A warehouse operator stores pallets in deep racks and wants to reach every lane from every aisle without a driver. It needs a four-way pallet shuttle. This is a flat orange vehicle that runs on the rack's rails, drives under a pallet, picks it up and carries it along the lane. At a crossing it changes to the aisle's rails and goes on at right angles. It takes its orders by radio, watches for pallets and obstacles, and works indoors in dust.

Pallets measure 1,200 × 1,000 mm, with the long side across the lane. If power fails, the load must stay up. A person at the shuttle's end must then be able to set it down without reaching under it. One failed contact or wire must not defeat the stop button.

The maker is a steel fabrication and machining shop. It pays only for plain two-part moulds, and its welded work moves by up to a millimetre.

| Need | Target or limit |
|---|---|
| Yearly volume | 200 |
| Payload | 1,500 kg |
| Pallet's underside at rest, above the rails | 200 mm |
| Lift above the pallet's supports | at least 15 mm |
| Lane rails / aisle rails, middle to middle | 944 / 996 mm, level at crossings |
| Clearance under all but the running wheels | at least 8 mm |
| Width / length along the lane | at most 1,080 / 1,150 mm |
| Own mass | at most 360 kg |
| Speed, lane / aisle | at least 1.3 / 1.0 m/s |
| Pulling away, loaded | 0.5 m/s² |
| Lifting; changing direction | at most 3 s each |
| Running time | 6 h |
| Supply | below 60 V DC |
| Cost to build | at most EUR 15,000 |

The designer's answer:

**What 200 mm of height allows**

The pallet's underside lies 200 mm above the rails. I set the shuttle's top at 180 mm and its lift at 40 mm. It passes 20 mm under the pallet and raises it 20 mm off its supports.

At the limits, shuttle and load weigh (1,500 + 360) × 9.81 = 18.2 kN. Eight wheels carry this on true rails. On poor rails I count on four, so one wheel may see 4.6 kN.

**Going off at a right angle**

The vehicle can't turn between rails, so it needs wheels for both directions and a way to swap them.

| Question | Option | Verdict |
|---|---|---|
| Swapping wheels | Eight wheels on swing arms | Eight pivots, each for 4.6 kN, to keep level |
| | One frame that slides in another | Chosen: four posts guide it |
| Raising load and frame | Eccentric shafts | 18.2 kN × 24 mm = 437 N m for a 48 mm stroke; two gearmotors, and shafts through the battery's place |
| | Oil cylinders | Chosen: one pump serves both motions |
| Travel | A motor for each direction | About 18 kg more with its reducer, and a second servo drive |
| | One motor, two outputs | Chosen for cost: both wheel sets turn, but only one carries at a time |

The body carries eight aisle wheels of 116 mm. Two low side carriers, joined by two ties, hold eight lane wheels of 96 mm. With the carriers down, the aisle wheels hang 36 mm above the rails. A stroke of 48 mm sets them down and lifts the lane wheels 12 mm.

**One motor for sixteen wheels**

I assume a rolling resistance of 2 %, or 365 N. Pulling away at 0.5 m/s² adds 1,860 × 0.5 = 930 N. The motor gives 4.8 N m rated at 3,000 rpm, and 14.3 N m peak. The reducer is 6.67:1, and I allow 92 % efficiency.

| | Lane | Aisle |
|---|---|---|
| Gears after the chain | 22 : 33 | 22 : 50 |
| Needed at the wheels, running / pulling away | 18 / 62 N m | 21 / 75 N m |
| Available, rated / peak | 44 / 132 N m | 67 / 199 N m |
| Speed | 1.5 m/s | 1.2 m/s |

Each cross shaft ends in two pinions, and each pinion drives a pair of wheels. Four of eight wheels therefore pull. With half the weight on them and a grip of 0.3 they hold 2.7 kN, against the 1.3 kN needed.

At peak, 88 N m on a sprocket of 28.5 mm pitch radius pulls the chain with 3.1 kN. A bearing beside each shaft's sprocket takes most of this, so the long shafts don't bow.

**A chain whose shaft rises**

The lane shaft rises 48 mm with the carriers. Its distance from the reducer shrinks, and the chain then has 2 × (444.5 − 440.07) = 8.9 mm of slack. Two sprung shoes take it up, one on each run. They ride on an acetal arm that swings with the shaft. The reducer slides on the floor, and a draw screw sets the chain.

**Eight cylinders, one pump**

Four cylinders of 32 mm bore have 3,217 mm² together. The direction change needs 18.2 kN / 3,217 = 5.7 MPa. Relief is at 10 MPa, and I estimate a loss of 3.4 MPa in the lines at full speed. That leaves 21.2 kN.

The pump gives 3.8 l/min. Lifting takes 129 cm³ and 2.0 s; the direction change takes 154 cm³ and 2.4 s. A four-chamber synchroniser for each motion keeps its corners level. The valves' leak-free seats hold the load without power, and an orifice in each cylinder's cap port slows a corner whose hose bursts.

The cylinders only push and pull. Hardened posts in composite bushes take the side loads.

**Frames that are welded first and machined after**

Welding moves the plates by up to a millimetre, and bearings can't accept that. The end and carrier plates are cut from 18 mm, welded, then faced to 15 mm and bored. Only the two seats beside the sprockets are bored first; their supports are welded in on a mandrel.

Each tie stands on a foot plate, and together they form a T. The wheels push up 135 mm outside the rods, so the T sees 4.6 kN × 135 mm = 0.62 kN m, or about 62 MPa. The frame's worst places are the ends of the slots in which ties and shaft rise. I estimate just under 200 MPa there in S355, to be proved under load; fatigue is still to be worked out.

| Pieces | Material | Process and what it asks |
|---|---|---|
| Frame plates, feet, bars | S355 | Laser-cut, welded; seats machined afterwards |
| Deck and covers | DC01, 2 mm | Laser-cut, bent, powder coated orange |
| Four noses | PA12 | Sintered from powder: each differs, and 200 a year doesn't pay for a mould |
| Gear guards | ABS | Moulded, 400 of each a year; 1° draft, no slides |
| Wheels | C45 hub, TPU tread | Turned; tread bonded and keyed in three grooves |
| Gears and pinions | 16MnCr5 | Hobbed, case hardened, ground |
| Stub axles | 42CrMo4 | Turned |
| Cylinders | C45 barrel, 42CrMo4 rod, bronze gland | Milled and honed; ground and chromed; turned |
| Valve block | Aluminium 6061-T6 | Milled |

Motor, reducer, chains, bearings, pump, valves, synchronisers, battery, drive and sensors are bought.

**Power, stopping and rescue**

The battery holds 51.2 V × 32 Ah = 1,638 Wh. At a mean draw of 270 W that is 6.1 h. Pads in the floor charge it.

With a stop button on one nose only, nobody at the other end could stop the shuttle. The radio's nose, at the rear, therefore has one too. Each button has two contacts, one for each of two channels. In a channel the two buttons lie in a row, and each channel has its own pair of cores to a safety relay. The relay takes the torque off the drive, opens the main contactor and cuts the valves' supply. The brake then closes.

A handle behind the lower edge of either end cover pulls the lift valve open by a cable. The pallet sinks only while it is pulled.

**Hoses and cables**

Hoses are clamped on the partitions and deck props, away from all that turns. None crosses battery, pump, motor or board, so each lifts out under the deck; a few cables over the pump are moved aside first. One trunk cable to each carrier hangs in a loop for the stroke.

**Order of assembly and service**

1. Weld, machine and coat the frames.
2. Fit the lane shaft, wheels and posts to the carriers.
3. Lower the body, with its cylinders and aisle wheels, on to the posts.
4. Fit the drive, close the chains, and set the lane chain with the carriers down.
5. Add oil parts, electrics, battery, covers, bars and deck.

Eight screws free the deck for service. A wheel slides off after its cap and one circlip.

**Check against the brief**

| Target | Verdict |
|---|---|
| 200 a year | Met: cut, bent and machined pieces; the guards' moulds are two-part |
| Pallet of 1,200 × 1,000 mm | Met: the bars lie within it, 772 × 940 mm over all |
| 1,500 kg | Cylinders give 21.2 kN for 18.2 kN; treads and stub axles' screws to be worked out at 4.6 kN; frame to be tested |
| Under a pallet at 200 mm | Met: 180 mm, 0.2 more at the deck's screw heads |
| Lift of 15 mm | Met: 20 mm |
| Rails 944 / 996 mm | Met: 980 − 36 / 1,032 − 36 mm |
| Clearance 8 mm | 9 mm under the lane gear guards, less tread squash and wear, still to be worked out; 10 mm under the floor in the aisle. Missed by the aisle wheels' gears, at 6 mm: they must shrink, unless the buyer counts them as wheel, like the rims |
| 1,080 × 1,150 mm | Met: 980 × 1,032 mm |
| 360 kg | To be tested: estimate 320 kg |
| 1.3 / 1.0 m/s | Met: 1.5 / 1.2 m/s |
| 0.5 m/s² | To be tested: resistance and grip are assumed |
| 3 s each | By pump flow 2.0 and 2.4 s; line loss to be measured, as 5.7 + 3.4 MPa comes near the relief's 10 MPa |
| 6 h | Not shown: 6.1 h takes the whole charge at 270 W; draw, reserve and ageing must be worked out, and may ask for a larger battery |
| Below 60 V | Met by the battery: 51.2 V nominal, 58.4 V when sixteen cells are full; in braking, the chopper must be set to hold it below 60 V |
| Load held, and lowered by hand | Holding provided, to be tested. Lowering missed: the hand goes under cover and pallet end, and in the aisle finds only 57 − 36 = 21 mm; the handles must come out in front of the covers |
| Stop button with one fault | Provided by two channels; to be tested |
| Radio, sensors, dust | Radio and sensors provided, to be tested; dust not shown: the open control board needs a case or coating |
| EUR 15,000 | Not costed; one motor, one pump, cut plate and few moulds serve it |

These weak spots stay open. The model still lacks the changes to the brake's release, the lowering handles and, unless the buyer counts them as wheel, the aisle wheels' gears. They must be made before the design is released:

- If the motor fails, both directions stop; the buyer must be asked.
- The brake's release screw is reached through the floor, from below, before the shuttle can be towed. Nobody should have an arm under a shuttle that is about to roll, so it must be possible to free the brake from either end. This need is missed. Still to be worked out are a motor brake that a cable can pull open, the cables' ways past reducer and hoses to both ends, and a catch that keeps the brake open during the tow. Each end plate has a threaded hole to spare for the handle, which must come out in front of the cover too.
- A corner's relief valve opens at 11 MPa, or 8.8 kN, which limits how far off centre a load may lie. That distance must be worked out.

design.py (build123d, millimetres) builds the pieces and their assembly, and ends with product, the parts list, where each made piece names the folder of its shop programs. Its other words: bodies: what moves as one, the first standing still; joins: how the copies of a body hold; joints: a tree, each at 0 in the pose drawn; stops: copies that meet at the end of a range; loops: pins that close a linkage; couples: gears, screws, belts and cables; rolls: how it runs on the floor; cables: drawn only; order: each copy with the way it comes from, and how far; show: about six seconds of the product at work; along: threaded on before the wire is fixed; carries: the load of its use; yearly: how many are made in a year; spec: the ratings, loads, sizes and flows of such a product; drives: what moves each axis; tools: tool points with their payload. Part 1 of 5:

FILE: design.py
"""Four-way pallet shuttle, 1,500 kg: sixteen wheels on one servo motor, hydraulic pallet lift and direction change."""

import math
import re

from build123d import *


# X runs along the aisle, Y along the lane. The shuttle stands on its lane wheels, with the bars down.
WIDTH, LENGTH, HEIGHT = 980, 1032, 180  # over the lane wheels, the aisle wheels and the deck
LIFT_STROKE = 40
CHANGE_STROKE = 48  # leaves the idle wheels 12 clear of level rails

# Wheels. Their z runs outward from the plate that carries them.
AISLE_D, AISLE_Z, AISLE_X, AISLE_PAIR = 116, 94, 283, 130  # diameter, axle height, middle of a pair, spacing in it
LANE_D, LANE_Z, LANE_Y, LANE_PAIR = 96, 48, 277, 110
AISLE_CAP, LANE_CAP, CAP_T = 95, 76, 3
CAP_SCREW_INSET = 5.5
AISLE_RIM, LANE_RIM = 110, 88  # steel rim behind the tread
TREAD_W, TREAD_T = 36, 7
TREAD_KEYS, TREAD_KEY_W, TREAD_KEY_DEEP = (27, 37, 47), 4, 1  # grooves in the hub that the tread fills
WHEEL_FACE = 58
HUB_FACE, TREAD_BACK = WHEEL_FACE - CAP_T, WHEEL_FACE - TREAD_W
RIM_BACK, STEP_D = 18, 56
BOSS_D, BOSS_PRESS, HUB_BORE = 45, 0.04, 33  # seat of the wheel gear
WHEEL_BEARING, WHEEL_BEARING_Z = (25, 52, 15, 33.6), 21  # two 6205: bore, outside, width, over the inner ring
CLIP_Z = WHEEL_BEARING_Z + 2 * WHEEL_BEARING[2]
HUB_GROOVE, AXLE_GROOVE, SHAFT_GROOVE = (55, 2.15), (23.9, 1.3), (18, 1.3)  # DIN 472 and DIN 471: diameter, width
AXLE_NECK, AXLE_HOLE, AXLE_PILOT, AXLE_END, AXLE_TAP = 32, 20, 13, 54, 23
AXLE_WASHER = (25, 10.5, 4)  # DIN 7349

# Travel gearing
MODULE, PINION_TEETH, AISLE_TEETH, LANE_TEETH, BACKLASH = 2, 22, 50, 33, 0.1
GEAR_Z, GEAR_W, PINION_W, PINION_HUB = 2, 14, 15.5, 24
PINION_BORE, PINION_PRESS = 19, 0.03  # the fit carries 90 N m without play; a pinion's share of the peak is 44
DRIVE_PIN, GEAR_KEYWAY = 5, 24.8
SHAFT_D, SHAFT_END = 25, 18.3  # the end stands this far outside its plate
BRIGHT_BAR, SLIDE_FIT, BEARING_PRESS = SHAFT_D - 0.03, 0.02, 0.01  # h9 as drawn, g6 and k6
SHAFT_BEARING, SEAT_LIP, SEAT_CAP_T = (20, 42, 12, 27), 36, 7  # 6004, the hole behind its seat, and the cap in an idle seat
SEAT_DEEP = SHAFT_BEARING[2] + 1  # the end bearings float 1 each way; the one beside the sprocket locates the shaft
SUPPORT_BEARING, SUPPORT_T, SUPPORT_R = (25, 42, 9, 31.5), 10, 28  # 6905: takes the chain's pull, 3 kN at peak torque
SUPPORT_SEAT, SUPPORT_DEEP, SUPPORT_LIP = SUPPORT_BEARING[1] - 0.02, 8.5, 38  # its seat and shoulder
AISLE_SUPPORT_Y, LANE_SUPPORT_X = 257, 130
GUARD_H, GUARD_GAP, GUARD_WALL, GUARD_CUP, GUARD_LID_END, DRAFT = 21, 2, 2, 8, 30, 1
LANE_GUARD_BOLTS = [(-16, 28), (16, 28)]  # from the pinion
AISLE_GUARD_BOLTS = LANE_GUARD_BOLTS + [(0, -60)]
HOOD_X, HOOD_FRONT, HOOD_Z0, HOOD_Z, HOOD_NOTCH, HOOD_LAP = (141, 355), -296, 66, 164, 46, 2  # over the aisle chain
HOOD_SCREWS, HOOD_TAP = (300, 340), 8
LID_X, LID_Y = 125, (-208, 226)  # over the lane chain
SHOE_X, SHOE_Y, SHOE_Z = (78, 127), (40, 358), (10, 52)  # under the lane chain
SHOE_TAB, SHOE_SCREWS = (304, 46), [(314, 38), (346, 38)]  # its tab's front end and top; y and z of its screws
PINION_KEY, SPROCKET_KEY = (6, 6, 14, 3.5), (8, 7, 25, 4)  # DIN 6885 B, two to a pinion, and A: width, height, length, depth in the shaft
PINION_SLOT, PINION_SLOT_Z = (6, 6, 24, 3.5), 10  # the pinion's keyways run out of the shaft's end
PINION_KEYWAY, SPROCKET_KEYWAY = 12.3, 15.8
AISLE_SHAFT_Z = AISLE_Z + math.sqrt((MODULE * (PINION_TEETH + AISLE_TEETH) / 2) ** 2 - (AISLE_PAIR / 2) ** 2)
CHAIN_PITCH, CHAIN_ROLLER, CHAIN_PLATE, CHAIN_INSIDE, CHAIN_WIDE = 12.7, 8.51, 11.8, 7.75, 17  # ISO 606 08B-1
CHAIN_SLACK = 0.3  # off the distance between the sprockets; the lane chain is set to it with the carriers down
SPROCKET_TEETH, SPROCKET_D, SPROCKET_T, SPROCKET_HUB, SPROCKET_L = 14, 62, 7.2, 41, 28
SPROCKET_R = CHAIN_PITCH / 2 / math.sin(math.pi / SPROCKET_TEETH)
SPROCKET_MID = (SPROCKET_L - SPROCKET_T) / 2  # from the chain's plane to the middle of the key
LANE_LINKS, AISLE_LINKS = 84, 30
LANE_SPAN, AISLE_SPAN = [(links - SPROCKET_TEETH) / 2 * CHAIN_PITCH - CHAIN_SLACK for links in (LANE_LINKS, AISLE_LINKS)]
REDUCER, REDUCER_RATIO, REDUCER_FLANGE, REDUCER_BOLTS = 112, 20 / 3, 120, 84
# The reducer slides along the lane. Two flat-headed dowels guide it in the floor, and a draw screw takes the lane chain's pull.
REDUCER_SHIFT = (-7, 3)  # for the frames' tolerance, a chain 0.15 % long and 1 % of wear
REDUCER_TAP, REDUCER_RECESS = 20, (15, 4.5)  # width and depth of the slots for its screws' heads
DOWEL, DOWEL_L, DOWEL_HEAD, DOWEL_PRESS = 10, 12, (12, 20), 0.015  # shank, and width and length of the head
DRAW_SCREW, DRAW_TAP = (-28, -44), 29  # across and up from the reducer's middle
LUG_Y, LUG_W, LUG_H, LUG_T, LUG_HOLE = -260, 24, 22, 10, 10
MOTOR, MOTOR_L, MOTOR_PILOT, MOTOR_BOLTS, MOTOR_SHAFT = 110, 190, 95, 92, 19
BRAKE_RELEASE, RELEASE_HOLE = 150, 20  # from the motor's flange; a hex key reaches it through the floor
ARM_T, ARM_W, TENSIONER_BOLTS, TENSIONER_TAP = 8, 44, 30, 10
# Raised carriers leave 8.9 of the lane chain spare. Either shoe alone takes up 10.8, both 22.3, and the runs stay 4.8 apart or more.
TENSIONER_AT, TENSIONER_TRAVEL, TENSIONER_W, TENSIONER_ARCH = 70, 34, 44, 30  # from its sprocket; the arch is the shoe's radius
ARM_SKIRT = (200, 34)  # beside the chain's lower run: where it starts, and its depth
ADJUSTER_X, ADJUSTER_EARS = 230, [(-13, -24), (13, -24)]  # the aisle chain's tensioner

# Body frame
PLATE_T, SIDE_T, PARTITION_T, FLOOR_T, SHELF_T = 15, 15, 10, 8, 6
WELD_ROOM = 6  # chamfer on what stands over a fillet weld
FACING = 3  # stock on the outer faces of end and carrier plates: the welded frames are faced to width, within 0.2
SEAT_CUT, SEAT_RUNOUT = 2, 8  # depth of the seats that are milled into the side plates after welding, and their corners' radius
FRAME_Z0, FRAME_Z1 = 46, 167
FLOOR_Z = FRAME_Z0 + FLOOR_T
END_OUT = LENGTH / 2 - WHEEL_FACE
END_IN, END_MID = END_OUT - PLATE_T, END_OUT - PLATE_T / 2
END_HALF, SIDE_IN = 385, 358
SIDE_OUT = SIDE_IN + SIDE_T
PARTITIONS_X, PARTITION_Z, PROPS_Y, PROP_W, EDGE_PROP = (-132, 66), 156, (-125, 35, 195), 30, (246, 172)
FLOOR_FRONT, FLOOR_STEP, FLOOR_REAR, FLOOR_NARROW = -357, -305, 255, 298
SHELF_Z, SHELF_Y = 122, (256, 414)
SHAFT_SLOT, SHAFT_CROWN, SHAFT_SLOT_Z = 29, 30, LANE_Z + CHANGE_STROKE  # the side plate keeps 15 x 56 over the milled crown: 118 MPa at full load
FOOT_NOTCH_Z, PLAY, AXLE_NOTCH = 78, 2, (7, 110)  # ways for the carrier frame, and room for an axle's washer
TOW_EYE, TOW_EYES = 20, [(-48, 68), (48, 68)]  # in each end plate; a rescue hook reaches them under the cover
HANDLE_AT, HANDLE_GRIP, HANDLE_OUT, HANDLE_PULL = (144, 80), (7, 44), 18, 8  # lowering handles, behind the end covers' open lower edges
HANDLE_M, HANDLE_BOSS, HANDLE_STEM = 12, 8, 5
HOIST_X, HOIST_TAP, HOIST_ROOM = (-74, 74), 16, 12  # M8 under the deck, for four eye bolts DIN 580 of 140 kg each
DRIVE_Z = FLOOR_Z + REDUCER / 2
DRIVE_X = AISLE_X - math.sqrt(AISLE_SPAN ** 2 - (AISLE_SHAFT_Z - DRIVE_Z) ** 2)
DRIVE_Y = LANE_Y - math.sqrt(LANE_SPAN ** 2 - (DRIVE_Z - LANE_Z) ** 2)
ARM_X = DRIVE_X - REDUCER / 2 - 0.5 - ARM_T
LANE_CHAIN_X, AISLE_CHAIN_Y = ARM_X - 0.5 - SPROCKET_L + SPROCKET_T / 2, -280
CHAIN_SLOT = (PARTITIONS_X[1] + PARTITION_T, 129, -105)  # in the floor: from x, to x, front end

# Deck and end covers
SHEET, BEND_R = 2, 2
DECK_W, DECK_L, DECK_LIP = 568, 940, 10.5
DECK_SCREWS, DECK_HOLE = [(x, y) for x in (-47, 47) for y in (420, 441)], 9
SEAT_W, SEAT_Y, SEAT_T, SEAT_SCREWS, DOUBLER_T = 120, 410, 8, (-22, 22), 3
COVER_W, COVER_Y, COVER_BACK = 840, 495, 437
COVER_Z0, COVER_CREASE, COVER_SLOPE = 57, 156, 30
COVER_Z1 = FRAME_Z1 + SHEET
COVER_EDGE = COVER_Y - (COVER_Z1 - COVER_CREASE) / math.tan(math.radians(COVER_SLOPE))
COVER_SCREWS, COVER_TOP_SCREWS = [(-104, 65), (104, 65)], (-200, 200)
SEAT_TAP, FLANGE_TAP, TIE_TAP, BARREL_TAP, GUIDE_TAP = 14, 11, 13, 19, 14  # depths of blind threads
CHEEK_T, CHEEK_BACK, CHEEK_HOOK = 3, 459, 12
ARCH_GAP = 3
RANGER_W, RANGER_H, END_RANGER_H, RANGER_Z, RANGER_TILT = 55, 33, 38, 96, 12  # laser range sensors
RANGER_SEAM = (14, 0.8)  # between an end ranger's window and its top: height, width

# Carriers
CARRIER_OUT = WIDTH / 2 - WHEEL_FACE
CARRIER_IN = CARRIER_OUT - PLATE_T
CARRIER_Z0, CARRIER_Z1, CARRIER_HALF = 20, 108, 400
SKIN_IN, SKIN_OUT, SKIN_HALF, SKIN_CHAMFER = 389, 487, 418, 10  # carrier cover
SKIN_TAB, SKIN_TAB_X, SKIN_SCREW_X, SKIN_SCREW_Y, SKIN_SLOT = 434, 423, 401, 380, (408, 415, 16, 7)
RECESS_X, RECESS_HALF, RECESS_ROOT, RECESS_R = 478, 134, 152, 4  # the side stands back between the wheel pairs
PALLET_SLOT = (441, 79, 60, 12)  # x, y, length, width
SIDE_RANGER = (-102, 79)  # along the right carrier, height
NOSE_IN, NOSE_TAPER, NOSE_END, NOSE_TIP_X, NOSE_TIP_Z, NOSE_WALL = 424, 450, 501, 480, 101, 2.5
NOSE_SIDE_SCREW, NOSE_TOP_SCREW, TONGUE_END, TONGUE_T = (410, 58), 402, 394, 6
NOSE_UNIT = (429, 474, 440, 24, 96)  # what a nose holds: x from and to, rear end, z from and to
UNIT_SCREWS = [(448, 58), (487, 88), (487, 32)]  # y, z on a nose's side
NOSE_WINDOWS = [(0, 88, 30, 9), (0, 30, 30, 8), (-16, 58, 8, 28), (6, 58, 22, 26)]  # inward, height, width, tall
NOSE_LENS, NOSE_EYE, NOSE_EYES, LENS_RIM = 15, 6, 21, (1, 2)  # in the square window; two in the lower slot, and their spacing; width and height of their rims
NOSE_SLOT = (457, 459, 30, 8)
BUTTONS_16, BUTTONS_12, KEY_SWITCH = [(444, 82), (444, 54)], [(467, 80), (467, 63)], (463, 37)
KEY_FLAT, TERMINAL_PAD = 8.8, 4  # the key switch's flat, from its axis; the terminal's boss is short, so that a tube spanner passes it
PANE_W, PANE_H, PANE_T, PANE_Z, PANE_SCREWS = 45, 46, 2, 72, (35, 36)
REAR_STOP_Z, STOP_WALL, STOP_RECESS = 36, 6, 26  # the rear stop button, under the radio's pane: height, wall that it clamps, room for its nut
# Tie and foot make a T: 58 MPa at full load, with the welds near its neutral axis, and 1.9 mrad of tilt under the posts
TIE_Y, TIE_T, TIE_NECK, TIE_Z1, TIE_WAIST = 367, 20, 60, 72, 262
FLAG_X, FLAG_W, FLAG_Z, FLAG_TRIP = -238, 48, 88, 4  # the tie's lug; its top edge trips the carrier switches
FLAG_SWITCHES = (FLAG_Z + FLAG_TRIP, FLAG_Z + CHANGE_STROKE - FLAG_TRIP)
STAY_T, STAY_SCREW, STAY_H, STAY_ROOT = 6, (395, 42), 22, 432  # a nose butts on the carrier plate and is screwed behind it
FOOT_Z0, FOOT_T, FOOT_X0, FOOT_X1, FOOT_R = 12, 12, 311, 423, 10
FOOT_TOE, FOOT_WAIST, FOOT_HEEL = 309, 360, 431  # y of its inner edge at the ends and between them, and of its outer edge
FOOT_Z = FOOT_Z0 + FOOT_T
TIE_MID = TIE_Y + TIE_T / 2
TIE_CROWN, TIE_CROWN_Z = 25, TIE_NECK + CHANGE_STROKE - 3  # a tie's slot in a side plate ends in a milled round
CHANGE_SEAT = 88  # a change cylinder's seat is so wide that its wall lies past that crown
PARTITION_SLOT_Z, PARTITION_SLOT_R = TIE_Z1 + CHANGE_STROKE + 6, 8  # top and corners of a tie's slot in a partition
HUB_AT, READER_AT, PALLET_EYES = (0, 44), (105, 44), [(-61, 94), (61, 94)]  # on a carrier plate
UNIT_BOLTS = {"ranger": 36, "hub": 70, "reader": 30, "eye": 12}

# Lifting bars
BAR_IN, BAR_W, BAR_T, PAD_T, BAR_R = 286, 100, 8, 2, 4
BAR_Z = HEIGHT - PAD_T - BAR_T
SKIRT_X, SKIRT_T, SKIRT_L, SKIRT_H = 379, 6, 860, 44
RIB_X, RIB_T, RIB_L, RIB_H = 298, 8, 504, 34
VANE_SCREWS = [(y, z) for y in (186, 242) for z in (135, 151)]
VANE_T, VANE_LEG, VANE_TRIP = 4, (92, 104), 3  # it covers a switch for the last 3 of the stroke
BAR_SWITCH_Y, BAR_SWITCH_Z = (120, 76), 117  # "down" and "up" of each bar; both lie under the skirt's edge

# Cylinders and guides. A cylinder's z runs from its closed end toward the rod.
RAM_X, LIFT_Y, CHANGE_Y, POST_X, LIFT_GUIDE_Y, CHANGE_GUIDE_Y = 335, 222, 331, 331, 160, 409
CHANGE_X = RAM_X + SEAT_CUT
BARREL_FRONT, BARREL_BACK, GUIDE_FRONT, GUIDE_BACK = 26, SIDE_IN - RAM_X, 22, SIDE_IN + SEAT_CUT - POST_X  # from their axes
BORE, ROD, RUN_FIT, POST_CHAMFER = 32, 20, 0.04, 0.8
BARREL_L, BARREL_H, BARREL_BASE, BARREL_TOP = 65, 91, 5, 168
BARREL_BOLTS = [(y, z) for y in (-24, 24) for z in (16, 52)]
PORT_Y, PORTS = 16, (9, 72)  # the ports lie off the middle, where the wall is thick
PORT_M, PORT_STUD, PORT_TAP, PORT_DEEP = 8, 8, 10, 12  # ports for stud ends DIN 3852-1 M8 x 1, with 8.5 of full thread
OIL_WAY, WAY_SHIFT, WAY_DEEP = 3, (0, -1.2, -1.6), 23  # it leaves a port's floor on the side of the bore
BLEED_AT, BLEED_M, BLEED_TAP, BLEED_WAY = (-13, 7), 6, 7, (2, 19)  # a bleed screw beside the cap port
GLAND_M, GLAND_PITCH, GLAND_TAP, GLAND_CORE = 36, 1.5, 9.7, 12
GLAND_SEAT, BORE_END = 33, 67  # the seat is wider than the bore and deeper than the rod port, so that the piston's seal goes by untouched
BORE_LEAD, SEAT_LEAD = 15, 20  # degrees of the cones that lead in the piston's seal and the gland's O-ring, each about 2 long
GLAND_Z, GLAND_THREAD_Z, GLAND_FLANGE, GLAND_T, GLAND_PINS = 71, 83, 44, 3, 38
GLAND_GROOVE, ROD_GROOVE, WIPER_SEAT = (29.8, 73.5, 2.5), (26, 79, 5.8), (26, 90, 4)  # O-ring, U-cup and wiper: diameter, z, width
PISTON_GROOVE, WEAR_GROOVE = (24.5, 4.5, 3.2), (29, 9.5, 4.2)  # slide ring to ISO 7425-1, and wear ring
SEAL_PRELOAD, LIP_PRELOAD = 0.35, 0.5  # how far the piston seal stands into bore and groove, and the rod seal into the rod
PISTON_D, PISTON_NOSE, PISTON_TOP, PISTON_STEP = 31.5, 3, 15.5, 28  # only the wear ring and the seal touch the bore
ROD_TAP, ROD_BEVEL, GRINDING_RELIEF = 19, 2, (0.6, 2)  # a bevel of 20 degrees for the lips; relief: off the diameter, width
ROD_NECK, NECK_FLATS = 9, (16, 8)  # a lift rod's end takes a spanner, under the raised bar: across the flats, length
KEYED_SPIGOT, SPIGOT_FLATS, ROD_SLOT = 15, 11, (21, 12)  # a change rod's flats lie in a slot of the foot, which takes its screw's torque
GUIDE_L, GUIDE_H, BUSH, BUSH_D, BUSH_PRESS = 38, 50, 25, 28, 0.06
GUIDE_TONGUE, GUIDE_TONGUE_H = 34, 4  # it lies in a groove of the side plate, which keeps the guide upright
POST = (BUSH - 0.1, 96, 34, 5)  # a bar's, in two bushes: diameter and length, and those of its flange
PILOT, PILOT_DEEP = 36, 2  # the foot's recess for the flange of a carrier post
CARRIER_POST = (BUSH - 0.3, 88, PILOT - 0.03, 7)  # in one bush: its play allows 12 mrad of tilt
# Its flange bears on a rim. An M12 of class 10.9 at 45 kN keeps that shut up to 308 N m; one post alone would see 226 at peak torque.
POST_M, POST_TAP, POST_HOLLOW, POST_STRETCH = 12, 34, (26, 0.5), (13, 12)  # inside the rim, and round the screw's free length: diameter, depth
GUIDE_BOLTS = [(y, z) for y in (-12, 12) for z in (13, 37)]
LIFT_GUIDE_Z, CHANGE_GUIDE_Z = 113, 79

# Only the posts guide. Those of the carriers stand in bored recesses; those of the bars find their places in wide holes before they are
# tightened. A rod just pushes: its screw tightens on its spigot, which stays free to shift and rock in the plate. All seats are cut after welding.
BAR_BORE, FOOT_BORE, POST_HOLE, ROD_HOLE = (16, 4.8), (22, 6.5), 10, 11.5  # counterbores and their depths, holes
SPOT, POST_SPOT, ROD_SPOT, SPIGOT, FLOAT = 0.5, 36, 24, 10.5, 0.2
FOOT_WASHER = (16, 8.4, 1.6)  # ISO 7089
BAR_WEB, FOOT_WEB = BAR_T - BAR_BORE[1] - SPOT, FOOT_T - FOOT_BORE[1] - SPOT
LIFT_ROD_L = BAR_Z + SPOT - FLOOR_Z - BARREL_BASE  # to the shoulder
CHANGE_ROD_L = BARREL_TOP - BARREL_BASE - CHANGE_STROKE - FOOT_Z + SPOT

# Oil supply
SYNC_W, SYNC_L, SYNC_STAGE, SYNC_NIPPLES, SYNC_ROWS = 52, 260, 61.5, (-88, -44, 0, 44, 88), (10, 28)
SYNC_VALVES = [(x, y) for x in (-9, 9) for y in (-98, -31, 31, 98)]  # a relief and a refill valve to each chamber
VALVE_AT, VALVE_BLOCK, VALVES_X, VALVE_Z = (-188, -150), (110, 74, 48), (-27, 27), 22
VALVE_WAYS = {"B": 18, "P": 32, "A": 45, "T": 62}  # from the cavities' mouths
CAVITY_M, CAVITY_PITCH, CAVITY_TAP, CAVITY_SEAT, CAVITY_LEAD = 20, 1.5, 12, (22.4, 2), 0.4  # thread, and the O-ring's seat at its mouth
CAVITY = [(18.5, 22), (17, 36), (15.5, 49), (14, 66)]  # diameter and depth of each step: no seal passes a port in its own bore
VALVE_BOLTS = [(-46, 10), (46, 10), (0, 44)]
VALVE_TUBE, VALVE_KNOB = 89, (26, 8)  # the change valve's override is turned from above, with the deck off
CABLE_HEAD, CABLE_SOCKETS, CABLE_SOCKET_H = (26, 22, 11), (-7, 7), 22  # the lift valve's override is pulled by either of two cables

# Units screwed down by their ears: place, size, screw holes
EAR_T = 4
BATTERY = (-28, 40), (172, 380, 104), [(x, y) for x in (-70, 70) for y in (-204, 204)]
PUMP = (-182, 88), (96, 290, 98), [(x, y) for x in (-35, 35) for y in (-155, 155)]
SERVO_DRIVE = (202, 218), (110, 50, 76), [(-61, 0), (61, 0)]
BRAKE_RESISTOR = (188, 172), (84, 24, 14), [(-49, 0), (49, 0)]
CONVERTER = (-168, -303), (60, 76, 32), [(0, -45), (0, 45)]
FUSE = (-103, -270), (26, 80, 34), [(0, -47), (0, 47)]
MAIN_CONTACTOR = (-48, -328), (50, 46, 56), [(-32, 0), (32, 0)]
PUMP_CONTACTOR = (-48, -258), *MAIN_CONTACTOR[1:]
PRECHARGE = (-48, -293), (44, 16, 14), [(-29, 0), (29, 0)]
PRECHARGE_RELAY = (-48, -212), (32, 28, 26), [(-23, 0), (23, 0)]
CHARGER = (28, -300), (44, 70, 18), [(0, -43), (0, 43)]
SAFETY_RELAY = (-28, 277), (90, 34, 22), [(-52, 0), (52, 0)]
BOARD_AT, BOARD, BOARD_LIFT = (-28, 354), (160, 100, 1.6), 8
BOARD_HOLES = [(s * x, t * y) for x, y in ((75, 45), (24, 31)) for s in (-1, 1) for t in (-1, 1)]
BOARD_PLUGS = {  # x, y and ways of the keyed plugs
    "supply": (-58, -41, 2), "pump": (-46, -41, 2), "precharge": (-36, -41, 2), "lift valve": (-24, -41, 3), "change valve": (-10, -41, 3),
    "safety": (11, -41, 9), "battery": (35, -41, 6), "drive": (55, -41, 4),
    "left carrier": (-54, 41, 4), "left bar down": (-33, 41, 3), "carriers down": (-18, 41, 3), "carriers up": (-3, 41, 3),
    "right bar up": (12, 41, 3), "rear ranger": (29, 41, 4), "right carrier": (53, 41, 10),
    "front ranger": (66, 0, 4), "right bar down": (66, 20, 3), "left bar up": (-66, 22, 3),
}
BRACKET_Y, BRACKET_W, BRACKET_T, BRACKET_H, BRACKET_FOOT = -352, 36, 3, 98, 34
BRACKET_SCREWS = [(-9, 24), (9, 24)]
SWITCH_L, SWITCH_GAP = 40, 2  # proximity switches M12 x 1
TRUNK_X, TRUNK_Z, SENSOR_PLUG_Z, NOSE_PLUG = 394, FLOOR_Z + 6, 26, (460, 60)  # where cables leave the body and enter the sensors
TRUNK_CLIP, LEAD_CLIP, POWER_CLIP = (6, 3, 12, 12, 5), (5, 1.5, 8, 8, 4), (15, 1.5, 12, 17, 5)  # P-clips: cable, wall, width, from the cable to the screw, thread
LEAD_CLIPS_Y, LEAD_Z, CLIP_LEGS = (160, 277, 358), 101, 3  # they keep the noses' leads off the wheels
POWER_CLIPS_Y, CLIP_TAP = (-45, 115), 11  # on the partitions: they hold the pairs of leads to drive and pump
HOSE_CLAMP, CLAMP_WAYS, CLAMP_SCREWS = (50, 16, 16), (-12, -4, 4, 12), 40
CLAMPS_Y, CLAMP_Z = (-376, -244, 268), 84  # on the partitions, and on the deck props under the aisle shaft
TRIM_L, TRIM_WALL, TRIM_TOP, TRIM_LEG = 66, 1.5, 2, 8  # edge trim under the cables
TRIMS_Y = (-305, -175, 327, 394), (-305, 327, 394)  # on the left and the right partition

# Standard sizes
PITCH = {3: 0.5, 4: 0.7, 5: 0.8, 6: 1, 8: 1.25, 10: 1.5, 12: 1.75}
CLEARANCE = {3: 3.4, 4: 4.5, 5: 5.5, 6: 6.6, 8: 9, 12: 13.5}
SOCKET = {3: 2.5, 4: 3, 5: 4, 6: 5, 8: 6, 10: 8}
CAP_HEAD = {4: 7, 5: 8.5, 6: 10, 8: 13, 10: 16}
SUNK_HEAD = 2.24  # ISO 10642: times the thread
DRILL_POINT = 0.3  # 118 degrees: times the diameter

ADD, CUT = Mode.ADD, Mode.SUBTRACT
X, Y, Z = Vector(1, 0, 0), Vector(0, 1, 0), Vector(0, 0, 1)
STANDING = (Align.CENTER, Align.CENTER, Align.MIN)


# Features, used inside a BuildPart

def block(x0, x1, y0, y1, z0, z1, mode=ADD):
    with Locations(((x0 + x1) / 2, (y0 + y1) / 2, (z0 + z1) / 2)):
        Box(abs(x1 - x0), abs(y1 - y0), abs(z1 - z0), mode=mode)


def pegs(points, way, d, length, mode=ADD):
    with Locations(*[Plane(point, z_dir=way) for point in points]):
        Cylinder(d / 2, length, align=STANDING, mode=mode)


def holes(points, way, d, depth):
    pegs(points, way, d, depth, CUT)


def cones(points, way, d, depth):
    with Locations(*[Plane(point, z_dir=way) for point in points]):
        Cone(d / 2, 0, depth, align=STANDING, mode=CUT)


def drilled(points, way, d, depth):
    """Blind holes that end in the drill's point."""
    holes(points, way, d, depth)
    cones([Vector(point) + way * depth for point in points], way, d, DRILL_POINT * d)


def tapped(points, way, m, depth, pitch=None):
    """Blind threads, drilled two pitches deeper."""
    pitch = pitch or PITCH[m]
    drilled(points, way, tap_drill(m, pitch), depth + 2 * pitch)
    holes(points, way, m, depth)


def tap_drill(m, pitch):
    return round(m - pitch + 0.001, 1)


def countersunk(points, way, m, depth):
    cones(points, way, SUNK_HEAD * m, SUNK_HEAD * m / 2)
    holes(points, way, CLEARANCE[m], depth)


def lead_in(points, way, d, width):
    """A chamfer round the mouths of bores that run that way."""
    with Locations(*[Plane(point, z_dir=way) for point in points]):
        Cone(d / 2 + width, d / 2, width, align=STANDING, mode=CUT)


def slots(points, way, along, length, width, depth):
    """Slots with round ends."""
    with BuildSketch(*[Plane(point, x_dir=along, z_dir=way) for point in points], mode=Mode.PRIVATE) as outline:
        SlotOverall(length, width)
    extrude(outline.sketch, amount=depth, mode=CUT)


def turned(outline, mode=ADD):
    """Revolves a closed outline of (diameter, z) about Z."""
    with BuildSketch(Plane.XZ, mode=Mode.PRIVATE) as half:
        Polygon(*[(d / 2, z) for d, z in outline], align=None)
    revolve(half.sketch, Axis.Z, mode=mode)


def ring(outside, inside, z, width, mode=ADD):
    turned([(inside, z), (outside, z), (outside, z + width), (inside, z + width)], mode)


def keyway(size, d, z, side=X):
    """A keyway with round ends in a shaft along Z, with its middle at z."""
    width, _, length, depth = size
    slots([side * (d / 2 - depth) + Z * z], side, Z, length, width, 2 * depth)


def bend(plane, spans, angle, t=SHEET, r=BEND_R):
    """A bend toward -z that starts on the x axis of a sheet's outer face. Gives the outer face beyond it."""
    centre = plane.origin - plane.z_dir * (r + t)
    for a, b in spans:
        corners = [plane.from_local_coords(point) for point in ((a, 0, 0), (b, 0, 0), (b, 0, -t), (a, 0, -t))]
        revolve(Face(Wire.make_polygon(corners)), Axis(centre, -plane.x_dir), angle)
    out = plane.z_dir * math.cos(math.radians(angle)) + plane.y_dir * math.sin(math.radians(angle))
    return Plane(centre + out * (r + t), x_dir=plane.x_dir, z_dir=out)


def setback(angle, t=SHEET, r=BEND_R):
    return (r + t) * math.tan(math.radians(angle / 2))


def box_outline(x0, x1, y0, y1, mode=ADD):
    """A rectangle by its edges, inside a BuildSketch."""
    with Locations(((x0 + x1) / 2, (y0 + y1) / 2)):
        Rectangle(abs(x1 - x0), abs(y1 - y0), mode=mode)


def arches(middle, pair, radius, axle):
    """Cuts both wheel arches from a cover's face, whose y runs downward. Gives the inner and outer edge of an arch along y = 0."""
    for x in (-middle, middle):
        with Locations((x, axle)):
            SlotCenterToCenter(pair, 2 * radius, mode=CUT)
        box_outline(x - pair / 2 - radius, x + pair / 2 + radius, axle, axle + 2 * radius, CUT)
    half = pair / 2 + math.sqrt(radius ** 2 - axle ** 2)
    return middle - half, middle + half


def on_face(points, z):
    return [(x, y, z) for x, y in points]


def pair_of(at, pitch):
    return [(at[0] - pitch / 2, at[1]), (at[0] + pitch / 2, at[1])]


def round_each(centres, pattern):
    return [(x + across, y + up) for x, y in centres for across, up in pattern]


def ears_of(*units):
    return [(at[0] + x, at[1] + y) for at, _, ears in units for x, y in ears]


# Body frame. Upright plates are drawn lying down: x along the plate, y the height, z outward.

AISLE_AXLES = [(x + step * AISLE_PAIR / 2, AISLE_Z) for x in (-AISLE_X, AISLE_X) for step in (-1, 1)]
LANE_AXLES = [(y + step * LANE_PAIR / 2, LANE_Z) for y in (-LANE_Y, LANE_Y) for step in (-1, 1)]
AISLE_SEATS, LANE_SEATS = [(-AISLE_X, AISLE_SHAFT_Z), (AISLE_X, AISLE_SHAFT_Z)], [(-LANE_Y, LANE_Z), (LANE_Y, LANE_Z)]
END_RANGER_BOLTS = pair_of((0, RANGER_Z), UNIT_BOLTS["ranger"])
AISLE_GUARD_M4, LANE_GUARD_M4 = round_each(AISLE_SEATS, AISLE_GUARD_BOLTS), round_each(LANE_SEATS, LANE_GUARD_BOLTS)
HANDLE_HOLES = pair_of((0, HANDLE_AT[1]), 2 * HANDLE_AT[0])
CABLE_HOLE, LEAD_IN = 16, 0.6


def axle_and_bearing_seats(axles, seats):
    """Both seats are bored, so that one plate serves either side."""
    holes(on_face(axles, 0), Z, AXLE_HOLE, PLATE_T)
    holes(on_face(seats, 0), Z, SEAT_LIP, PLATE_T)
    holes(on_face(seats, PLATE_T), -Z, SHAFT_BEARING[1], SEAT_DEEP)
    for points, d in ((axles, AXLE_HOLE), (seats, SHAFT_BEARING[1])):
        lead_in(on_face(points, PLATE_T), -Z, d, LEAD_IN)


def make_end_plate():
    with BuildPart() as plate:
        block(-END_HALF, END_HALF, FRAME_Z0, FRAME_Z1, 0, PLATE_T)
        axle_and_bearing_seats(AISLE_AXLES, AISLE_SEATS)
        holes([(0, RANGER_Z, 0)], Z, CABLE_HOLE, PLATE_T)
        holes(on_face(TOW_EYES, 0), Z, TOW_EYE, PLATE_T)
        holes(on_face(HANDLE_HOLES, 0), Z, HANDLE_M, PLATE_T)  # M12 x 1
        holes(on_face(END_RANGER_BOLTS, 0), Z, CLEARANCE[4], PLATE_T)
        holes(on_face(COVER_SCREWS + AISLE_GUARD_M4, 0), Z, 4, PLATE_T)  # M4, for the standoffs and the gear guard
        tapped([(x, FRAME_Z1, PLATE_T / 2) for x in SEAT_SCREWS], -Y, 6, SEAT_TAP)
        tapped([(x, FRAME_Z1, PLATE_T / 2) for x in COVER_TOP_SCREWS], -Y, 5, FLANGE_TAP)
        tapped([(x, FRAME_Z1, PLATE_T / 2) for x in HOIST_X], -Y, 8, HOIST_TAP)
    return plate.part


SIDE_M8 = [(s * LIFT_Y + y, FLOOR_Z + z) for s in (-1, 1) for y, z in BARREL_BOLTS] + [(s * CHANGE_Y + y, BARREL_TOP - z) for s in (-1, 1) for y, z in BARREL_BOLTS]
SIDE_M6 = [(s * at + y, base + z) for at, base in ((LIFT_GUIDE_Y, LIFT_GUIDE_Z), (CHANGE_GUIDE_Y, CHANGE_GUIDE_Z)) for s in (-1, 1) for y, z in GUIDE_BOLTS]
SIDE_M6 += pair_of((0, FLOOR_Z + SYNC_W / 2), 2 * SYNC_STAGE)
SIDE_SWITCHES = [(y, BAR_SWITCH_Z) for y in BAR_SWITCH_Y]
SIDE_CROWNS = [(s * LANE_Y, SHAFT_SLOT_Z) for s in (-1, 1)]
TIE_CROWNS = [(s * TIE_MID, TIE_CROWN_Z) for s in (-1, 1)]
SIDE_SEATS = [(s * y, width, low - SEAT_RUNOUT) for s in (-1, 1) for y, width, low in (  # guides and change cylinders: middle, width, lower end
    (LIFT_GUIDE_Y, GUIDE_TONGUE, LIFT_GUIDE_Z), (CHANGE_Y + (CHANGE_SEAT - BARREL_L - PLAY) / 2, CHANGE_SEAT, FOOT_NOTCH_Z - PLAY), (CHANGE_GUIDE_Y, GUIDE_TONGUE, FOOT_NOTCH_Z - PLAY))]


def slot_from_below(x, width, top, corner=4):
    """A way for a tie or shaft that rises, inside a BuildSketch."""
    with Locations((x, top / 2)):
        RectangleRounded(width, top, min(width / 2 - 0.5, corner if width < SHAFT_SLOT else 14), mode=CUT)


def side_plate_outline():
    with BuildSketch() as outline:
        box_outline(-END_IN, END_IN, FRAME_Z0, FRAME_Z1)
        for s in (-1, 1):
            box_outline(s * (LANE_Y - SHAFT_SLOT / 2), s * END_IN, FRAME_Z0, FOOT_NOTCH_Z, CUT)
            slot_from_below(s * LANE_Y, SHAFT_SLOT, SHAFT_SLOT_Z + SHAFT_SLOT / 2)
            slot_from_below(s * TIE_MID, TIE_T + 2 * PLAY, TIE_NECK + CHANGE_STROKE + PLAY + 1)
            slot_from_below(s * END_IN, 2 * AXLE_NOTCH[0], AXLE_NOTCH[1])
    return outline.sketch


def make_side_plate():
    outline = side_plate_outline()
    with BuildPart() as plate:
        extrude(outline, amount=SIDE_T)
        with BuildSketch():
            for y, width, low in SIDE_SEATS:
                with Locations((y, low)):
                    RectangleRounded(width, FRAME_Z1, SEAT_RUNOUT, align=(Align.CENTER, Align.MIN))
        extrude(amount=SEAT_CUT, mode=CUT)
        holes(on_face(SIDE_CROWNS, 0), Z, SHAFT_CROWN, SIDE_T)
        holes(on_face(TIE_CROWNS, 0), Z, TIE_CROWN, SIDE_T)
        countersunk(on_face(SIDE_M8, SIDE_T), -Z, 8, SIDE_T)
        countersunk(on_face(SIDE_M6, SIDE_T), -Z, 6, SIDE_T)
        holes(on_face(SIDE_SWITCHES, 0), Z, 12, SIDE_T)  # M12 x 1
    return plate.part


PARTITION_M4 = [(y + s * CLAMP_SCREWS / 2, PARTITION_Z, PARTITION_T / 2) for y in CLAMPS_Y for s in (-1, 1)]
PARTITION_M5 = [(y, PARTITION_Z, PARTITION_T / 2) for y in POWER_CLIPS_Y]
PROP_M4 = [(0, CLAMP_Z + s * CLAMP_SCREWS / 2) for s in (-1, 1)]


def make_partition():
    with BuildPart() as plate:
        with BuildSketch():
            box_outline(-END_IN, END_IN, FLOOR_Z, PARTITION_Z)
            for y in PROPS_Y:  # they carry the deck; cables and hoses cross between them
                box_outline(y - PROP_W / 2, y + PROP_W / 2, PARTITION_Z, HEIGHT - SHEET)
            slot_from_below(LANE_Y, SHAFT_SLOT, SHAFT_SLOT_Z + SHAFT_SLOT / 2)
            for s in (-1, 1):
                box_outline(s * FLOOR_FRONT, -s * END_IN, FLOOR_Z, FOOT_NOTCH_Z, CUT)
                slot_from_below(s * TIE_MID, TIE_T + 2 * PLAY, PARTITION_SLOT_Z, PARTITION_SLOT_R)
        extrude(amount=PARTITION_T)
        tapped(PARTITION_M4, -Y, 4, CLIP_TAP)
        tapped(PARTITION_M5, -Y, 5, CLIP_TAP)
    return plate.part


def make_deck_prop():
    with BuildPart() as prop:
        block(-PROP_W / 2, PROP_W / 2, FLOOR_Z, HEIGHT - SHEET, 0, PARTITION_T)
        holes(on_face(PROP_M4, 0), Z, 4, PARTITION_T)
    return prop.part


def support_seat(at):
    """Bored before the support is welded in on a mandrel. The shaft spans the 0.2 that this may miss by with 120 N."""
    holes([(*at, 0)], Z, SUPPORT_LIP, SUPPORT_T)
    holes([(*at, SUPPORT_T)], -Z, SUPPORT_SEAT, SUPPORT_DEEP)
    lead_in([(*at, SUPPORT_T)], -Z, SUPPORT_SEAT, LEAD_IN)


HOOD_M4 = [(x, HOOD_Z, SUPPORT_T / 2) for x in HOOD_SCREWS]


def make_aisle_support():
    """Welded to floor and side plate, right behind the aisle shaft's sprocket."""
    with BuildPart() as support:
        with BuildSketch() as outline:
            box_outline(AISLE_X - SUPPORT_R, SIDE_IN, FLOOR_Z, HOOD_Z)
            fillet(outline.vertices().group_by(Axis.Y)[-1].sort_by(Axis.X)[0], SUPPORT_R - 1)
            chamfer(outline.vertices().group_by(Axis.Y)[0].sort_by(Axis.X)[-1], WELD_ROOM)
        extrude(amount=SUPPORT_T)
        support_seat(AISLE_SEATS[1])
        tapped(HOOD_M4, -Y, 4, HOOD_TAP)
    return support.part


def make_chain_hood():
    """Keeps fingers and hoses from the aisle chain, which the raised bar would lay open. It stands on the aisle support."""
    back, (x0, x1) = setback(90), HOOD_X
    with BuildPart() as hood:
        with BuildSketch(Plane.XY.offset(HOOD_Z)):
            box_outline(x0, x1, HOOD_FRONT + back, -AISLE_SUPPORT_Y - SUPPORT_T - HOOD_LAP)
            box_outline(AISLE_X, x1, HOOD_FRONT + back, HOOD_LAP - AISLE_SUPPORT_Y)
            with Locations(*[(x, -AISLE_SUPPORT_Y - SUPPORT_T / 2) for x in HOOD_SCREWS]):
                Circle(CLEARANCE[4] / 2, mode=CUT)
        extrude(amount=SHEET)
        top, drop = Plane((0, HOOD_FRONT + back, HOOD_Z + SHEET), x_dir=-X, z_dir=Z), HOOD_Z + SHEET - back
        with BuildSketch(bend(top, [(-x1, -x0)], 90)):
            box_outline(-x1, -x0, 0, drop - HOOD_Z0)
            with Locations((-AISLE_X, drop - HOOD_Z0)):  # over the sprocket's hub
                SlotCenterToCenter(2 * (AISLE_SHAFT_Z - HOOD_Z0), HOOD_NOTCH, rotation=90, mode=CUT)
        extrude(amount=-SHEET)
    return hood.part


def make_chain_lid():
    """Lies on the right partition, between the lane chain and the leads."""
    inner = PARTITIONS_X[1]
    with BuildPart() as lid:
        with BuildSketch() as outline:
            box_outline(inner, LID_X, *LID_Y)
            for y in PROPS_Y:
                box_outline(inner, inner + PARTITION_T + PLAY, y - PROP_W / 2 - PLAY, y + PROP_W / 2 + PLAY, CUT)
            fillet(outline.vertices(), PLAY)
            with Locations(*[(inner + PARTITION_T / 2, y) for y in POWER_CLIPS_Y]):
                Circle(CLEARANCE[5] / 2, mode=CUT)
        extrude(amount=SHEET)
    return lid.part


CLIP_M5 = [(s * RAM_X, -LANE_Y - TRUNK_CLIP[3]) for s in (1, -1)]
FLOOR_M5 = ears_of(BATTERY, PUMP, SERVO_DRIVE, BRAKE_RESISTOR, CONVERTER, FUSE, MAIN_CONTACTOR, PRECHARGE, PRECHARGE_RELAY, PUMP_CONTACTOR, CHARGER)
ADJUSTER_M5 = round_each([(ADJUSTER_X, AISLE_CHAIN_Y)], ADJUSTER_EARS)
BRACKET_M5 = [(FLAG_X + x, BRACKET_Y + y) for x, y in BRACKET_SCREWS]
FLOOR_M6 = [(VALVE_AT[0] + x, VALVE_AT[1] + y) for x, y in VALVE_BOLTS]
REDUCER_FEET = [(x * REDUCER_BOLTS / 2, y * REDUCER_BOLTS / 2) for x in (-1, 1) for y in (-1, 1)]
REDUCER_DOWELS = [(0, s * REDUCER_BOLTS / 2) for s in (-1, 1)]
FLOOR_M8, FLOOR_DOWELS = [round_each([(DRIVE_X, DRIVE_Y)], pattern) for pattern in (REDUCER_FEET, REDUCER_DOWELS)]
SHIFT_MIDDLE, SHIFT_RUN = [(0, sum(REDUCER_SHIFT) / 2)], REDUCER_SHIFT[1] - REDUCER_SHIFT[0]
FLOOR_SLOTS = [(on_face(round_each(points, SHIFT_MIDDLE), 0), SHIFT_RUN + straight + width, width, depth) for points, straight, width, depth in (
    (FLOOR_M8, 0, *REDUCER_RECESS), (FLOOR_M8, 0, CLEARANCE[8], FLOOR_T), (FLOOR_DOWELS, DOWEL_HEAD[1], DOWEL_HEAD[0], FLOOR_T))]


def floor_outline():
    with BuildSketch() as outline:
        box_outline(-SIDE_IN, SIDE_IN, FLOOR_STEP, FLOOR_REAR)
        box_outline(-FLOOR_NARROW, FLOOR_NARROW, FLOOR_FRONT, 0)
        box_outline(*CHAIN_SLOT, FLOOR_REAR, CUT)
        box_outline(CHAIN_SLOT[0], LANE_SUPPORT_X + SUPPORT_T + PLAY + 1, LANE_Y - SUPPORT_R - PLAY - 1, FLOOR_REAR, CUT)
        with Locations(CHARGER[0]):
            RectangleRounded(CHARGER[1][0] + 1, CHARGER[1][1] + 1, 3, mode=CUT)
        with Locations(*round_each([(DRIVE_X, DRIVE_Y + REDUCER_FLANGE + BRAKE_RELEASE)], SHIFT_MIDDLE)):
            Circle(RELEASE_HOLE / 2, mode=CUT)
    return outline.sketch


def make_floor():
    outline = floor_outline()
    with BuildPart() as floor:
        extrude(outline, amount=FLOOR_T)
        holes(on_face(FLOOR_M5 + ADJUSTER_M5 + BRACKET_M5 + CLIP_M5, 0), Z, 5, FLOOR_T)
        holes(on_face(FLOOR_M6, 0), Z, 6, FLOOR_T)
        for points, *size in FLOOR_SLOTS:  # nothing stands out under the floor, which passes 10 over the lane rails
            slots(points, Z, Y, *size)
    return floor.part


LUG_X, LUG_Z = DRIVE_X + DRAW_SCREW[0], DRIVE_Z + DRAW_SCREW[1]


def make_draw_lug():
    """Welded to the floor in front of the reducer."""
    with BuildPart() as lug:
        with BuildSketch() as outline:
            box_outline(-LUG_W / 2, LUG_W / 2, FLOOR_Z, FLOOR_Z + LUG_H)
            fillet(outline.vertices().group_by(Axis.Y)[-1], LUG_HOLE / 2)
            with Locations((0, LUG_Z)):
                Circle(LUG_HOLE / 2, mode=CUT)
        extrude(amount=LUG_T)
    return lug.part


SHELF_M3 = [(BOARD_AT[0] + x, BOARD_AT[1] + y) for x, y in BOARD_HOLES]
SHELF_M5 = ears_of(SAFETY_RELAY)


def make_shelf():
    with BuildPart() as shelf:
        block(PARTITIONS_X[0] + PARTITION_T, PARTITIONS_X[1], *SHELF_Y, 0, SHELF_T)
        holes(on_face(SHELF_M3, 0), Z, 3, SHELF_T)
        holes(on_face(SHELF_M5, 0), Z, 5, SHELF_T)
    return shelf.part


def make_switch_bracket():
    back = setback(90, BRACKET_T, BRACKET_T)
    with BuildPart() as bracket:
        foot = Plane((0, back, 0), x_dir=X, z_dir=-Z)
        with BuildSketch(foot):
            box_outline(-BRACKET_W / 2, BRACKET_W / 2, back - BRACKET_FOOT, 0)
            with Locations(*[(x, back - y) for x, y in BRACKET_SCREWS]):
                Circle(CLEARANCE[5] / 2, mode=CUT)
        extrude(amount=-BRACKET_T)
        with BuildSketch(bend(foot, [(-BRACKET_W / 2, BRACKET_W / 2)], 90, BRACKET_T, BRACKET_T)):
            box_outline(-BRACKET_W / 2, BRACKET_W / 2, 0, BRACKET_H - back)
            with Locations(*[(0, z - FLOOR_Z - back) for z in FLAG_SWITCHES]):  # slots set the trip points
                SlotCenterToCenter(2 * FLAG_TRIP, 12.5, rotation=90, mode=CUT)
        extrude(amount=-BRACKET_T)
    return bracket.part


# Deck and end covers

def make_deck():
    back, relief = setback(90), 1
    half_w, half_l = DECK_W / 2 - back, DECK_L / 2 - back
    with BuildPart() as deck:
        with BuildSketch():
            Rectangle(2 * half_w, 2 * half_l)
            with Locations(*[(x, s * y) for x, y in DECK_SCREWS for s in (-1, 1)]):
                Circle(DECK_HOLE / 2, mode=CUT)
        extrude(amount=-SHEET)
        for way, out, half in ((Y, half_l, half_w), (-Y, half_l, half_w), (X, half_w, half_l), (-X, half_w, half_l)):
            with BuildSketch(bend(Plane(way * out, x_dir=way.cross(Z), z_dir=Z), [(relief - half, half - relief)], 90)):
                box_outline(relief - half, half - relief, 0, DECK_LIP - back)
            extrude(amount=-SHEET)
    return deck.part


def make_deck_doubler():
    """Spot welded under the deck: the screws' heads bear on it and lie flush in the deck's holes."""
    with BuildPart() as doubler:
        block(-SEAT_W / 2, SEAT_W / 2, SEAT_Y, END_OUT, 0, DOUBLER_T)
        fillet(doubler.edges().filter_by(Axis.Z), 3)
        holes(on_face(DECK_SCREWS, 0), Z, CLEARANCE[4], DOUBLER_T)
    return doubler.part


def make_deck_seat():
    with BuildPart() as seat:
        block(-SEAT_W / 2, SEAT_W / 2, SEAT_Y, END_OUT + 2, 0, SEAT_T)
        fillet(seat.edges().filter_by(Axis.Z), 3)
        holes(on_face(DECK_SCREWS, 0), Z, 4, SEAT_T)
        countersunk([(x, END_MID, SEAT_T) for x in SEAT_SCREWS], -Z, 6, SEAT_T)
    return seat.part

def make_end_cover():
    """The rear one: top flange, shoulder and face."""
    half, first, second = COVER_W / 2 - CHEEK_T, setback(COVER_SLOPE), setback(90 - COVER_SLOPE)
    start, face_top = COVER_EDGE - first, COVER_CREASE - second
    shoulder = (COVER_Z1 - COVER_CREASE) / math.sin(math.radians(COVER_SLOPE)) - first - second
    with BuildPart() as cover:
        top = Plane((0, start, COVER_Z1))
        with BuildSketch(top):
            box_outline(-half, half, COVER_BACK - start, 0)
            box_outline(HOIST_X[0] - HOIST_ROOM, HOIST_X[1] + HOIST_ROOM, COVER_BACK - start, END_MID + HOIST_ROOM - start, CUT)
            with Locations(*[(x, END_MID - start) for x in COVER_TOP_SCREWS]):
                Circle(CLEARANCE[5] / 2, mode=CUT)
        extrude(amount=-SHEET)
        slope = bend(top, [(-half, half)], COVER_SLOPE)
        with BuildSketch(slope):
            box_outline(-half, half, 0, shoulder)
        extrude(amount=-SHEET)
        with BuildSketch(Plane((0, COVER_Y, face_top), x_dir=X, z_dir=Y)):
            box_outline(-half, half, 0, face_top - COVER_Z0)
            inner, outer = arches(AISLE_X, AISLE_PAIR, AISLE_D / 2 + ARCH_GAP, face_top - AISLE_Z)
            with Locations((0, face_top - RANGER_Z)):
                RectangleRounded(RANGER_W + 2, END_RANGER_H + 2, 1, mode=CUT)
            with Locations(*[(x, face_top - z) for x, z in COVER_SCREWS]):
                Circle(CLEARANCE[4] / 2, mode=CUT)
        extrude(amount=-SHEET)
        bend(slope.shift_origin(slope.origin + slope.y_dir * shoulder), [(-half, -outer), (-inner, inner), (outer, half)], 90 - COVER_SLOPE)
    return cover.part


def make_end_cheek():
    hook = COVER_Z1 - CHEEK_HOOK
    with BuildPart() as cheek:
        with BuildSketch() as outline:
            Polygon((CHEEK_BACK, COVER_Z0), (COVER_Y, COVER_Z0), (COVER_Y, COVER_CREASE), (COVER_EDGE, COVER_Z1),
                    (COVER_BACK, COVER_Z1), (COVER_BACK, hook), (CHEEK_BACK, hook), align=None)
            fillet([v for v in outline.vertices() if v.X == CHEEK_BACK and v.Y == hook], 8)
            fillet([v for v in outline.vertices() if v.X == COVER_BACK or v.X > CHEEK_BACK and v.Y > COVER_Z0], BEND_R + SHEET)
        extrude(amount=CHEEK_T / 2, both=True)
    return cheek.part


# Carrier frame

CARRIER_BOLTS = {"ranger": pair_of(SIDE_RANGER, UNIT_BOLTS["ranger"]), "hub": pair_of(HUB_AT, UNIT_BOLTS["hub"]),
                 "eye": [bolt for at in PALLET_EYES for bolt in pair_of(at, UNIT_BOLTS["eye"])], "reader": pair_of(READER_AT, UNIT_BOLTS["reader"])}
LEAD_CLIP_M4 = [(s * y, LEAD_Z - LEAD_CLIP[3]) for s in (-1, 1) for y in LEAD_CLIPS_Y]
STAY_M4 = [(s * STAY_SCREW[0], STAY_SCREW[1]) for s in (-1, 1)]
TIE_EARS = [(s * SKIN_SCREW_X, CARRIER_Z1 - SHEET, SKIN_SCREW_Y - TIE_Y) for s in (-1, 1)]
FOOT_RODS, FOOT_POSTS = pair_of((0, CHANGE_Y), 2 * CHANGE_X), pair_of((0, CHANGE_GUIDE_Y), 2 * POST_X)


def make_carrier_plate():
    with BuildPart() as plate:
        with BuildSketch():
            box_outline(-CARRIER_HALF, CARRIER_HALF, CARRIER_Z0, CARRIER_Z1 - SHEET)
            for s in (-1, 1):  # it stands on the feet
                box_outline(s * FOOT_TOE, s * CARRIER_HALF, CARRIER_Z0, FOOT_Z, CUT)
            with Locations(HUB_AT):
                Circle(CABLE_HOLE / 2, mode=CUT)
        extrude(amount=PLATE_T)
        axle_and_bearing_seats(LANE_AXLES, LANE_SEATS)
        holes(on_face(sum(CARRIER_BOLTS.values(), []), 0), Z, CLEARANCE[4], PLATE_T)
        holes(on_face(LANE_GUARD_M4 + LEAD_CLIP_M4 + STAY_M4, 0), Z, 4, PLATE_T)
    return plate.part


def make_tie():
    with BuildPart() as tie:
        with BuildSketch():
            box_outline(-CARRIER_IN, CARRIER_IN, FOOT_Z, TIE_NECK)  # low where the aisle shaft and the side plates cross
            with Locations((0, TIE_NECK)):
                Trapezoid(2 * TIE_WAIST, TIE_Z1 - TIE_NECK, 30, align=(Align.CENTER, Align.MIN))
            for s in (-1, 1):
                box_outline(s * (SKIN_IN + 2), s * CARRIER_IN, TIE_NECK, CARRIER_Z1 - SHEET)
            box_outline(FLAG_X - FLAG_W / 2, FLAG_X + FLAG_W / 2, TIE_NECK, FLAG_Z)
        extrude(amount=TIE_T)
        tapped(TIE_EARS, -Y, 6, TIE_TAP)
    return tie.part


def make_foot():
    """The tie's flange, unbroken from carrier to carrier. Rods and posts stand on its wide ends."""
    with BuildPart() as foot:
        with BuildSketch() as outline:
            box_outline(-FOOT_X1, FOOT_X1, FOOT_TOE, FOOT_HEEL)
            box_outline(-FOOT_X0, FOOT_X0, FOOT_TOE, FOOT_WAIST, CUT)
            fillet(outline.vertices().group_by(Axis.Y)[1], FOOT_R)
        extrude(amount=FOOT_T)
        holes(on_face(FOOT_RODS, FOOT_T), -Z, ROD_SPOT, SPOT)
        slots(on_face(FOOT_RODS, 0), Z, X, *ROD_SLOT, FOOT_T)
        holes(on_face(FOOT_RODS, 0), Z, *FOOT_BORE)
        holes(on_face(FOOT_POSTS, FOOT_T), -Z, PILOT, PILOT_DEEP)
        lead_in(on_face(FOOT_POSTS, FOOT_T), -Z, PILOT, LEAD_IN)
        countersunk(on_face(FOOT_POSTS, 0), Z, POST_M, FOOT_T)
    return foot.part


def make_lane_support():
    """Reaches from the rear tie to the lane shaft, beside its sprocket."""
    low, high = LANE_Z - SUPPORT_R, LANE_Z + SUPPORT_R
    with BuildPart() as support:
        with BuildSketch():
            with BuildLine():
                Polyline((LANE_Y, low), (TIE_Y, FOOT_Z + WELD_ROOM), (TIE_Y, TIE_Z1), (LANE_Y, high))
                ThreePointArc((LANE_Y, high), (LANE_Y - SUPPORT_R, LANE_Z), (LANE_Y, low))
            make_face()
        extrude(amount=SUPPORT_T)
        support_seat(LANE_SEATS[1])
        holes(on_face(SHOE_SCREWS, 0), Z, 5, SUPPORT_T)
    return support.part


SHOE_TAB_X = LANE_SUPPORT_X + SUPPORT_T + SHEET
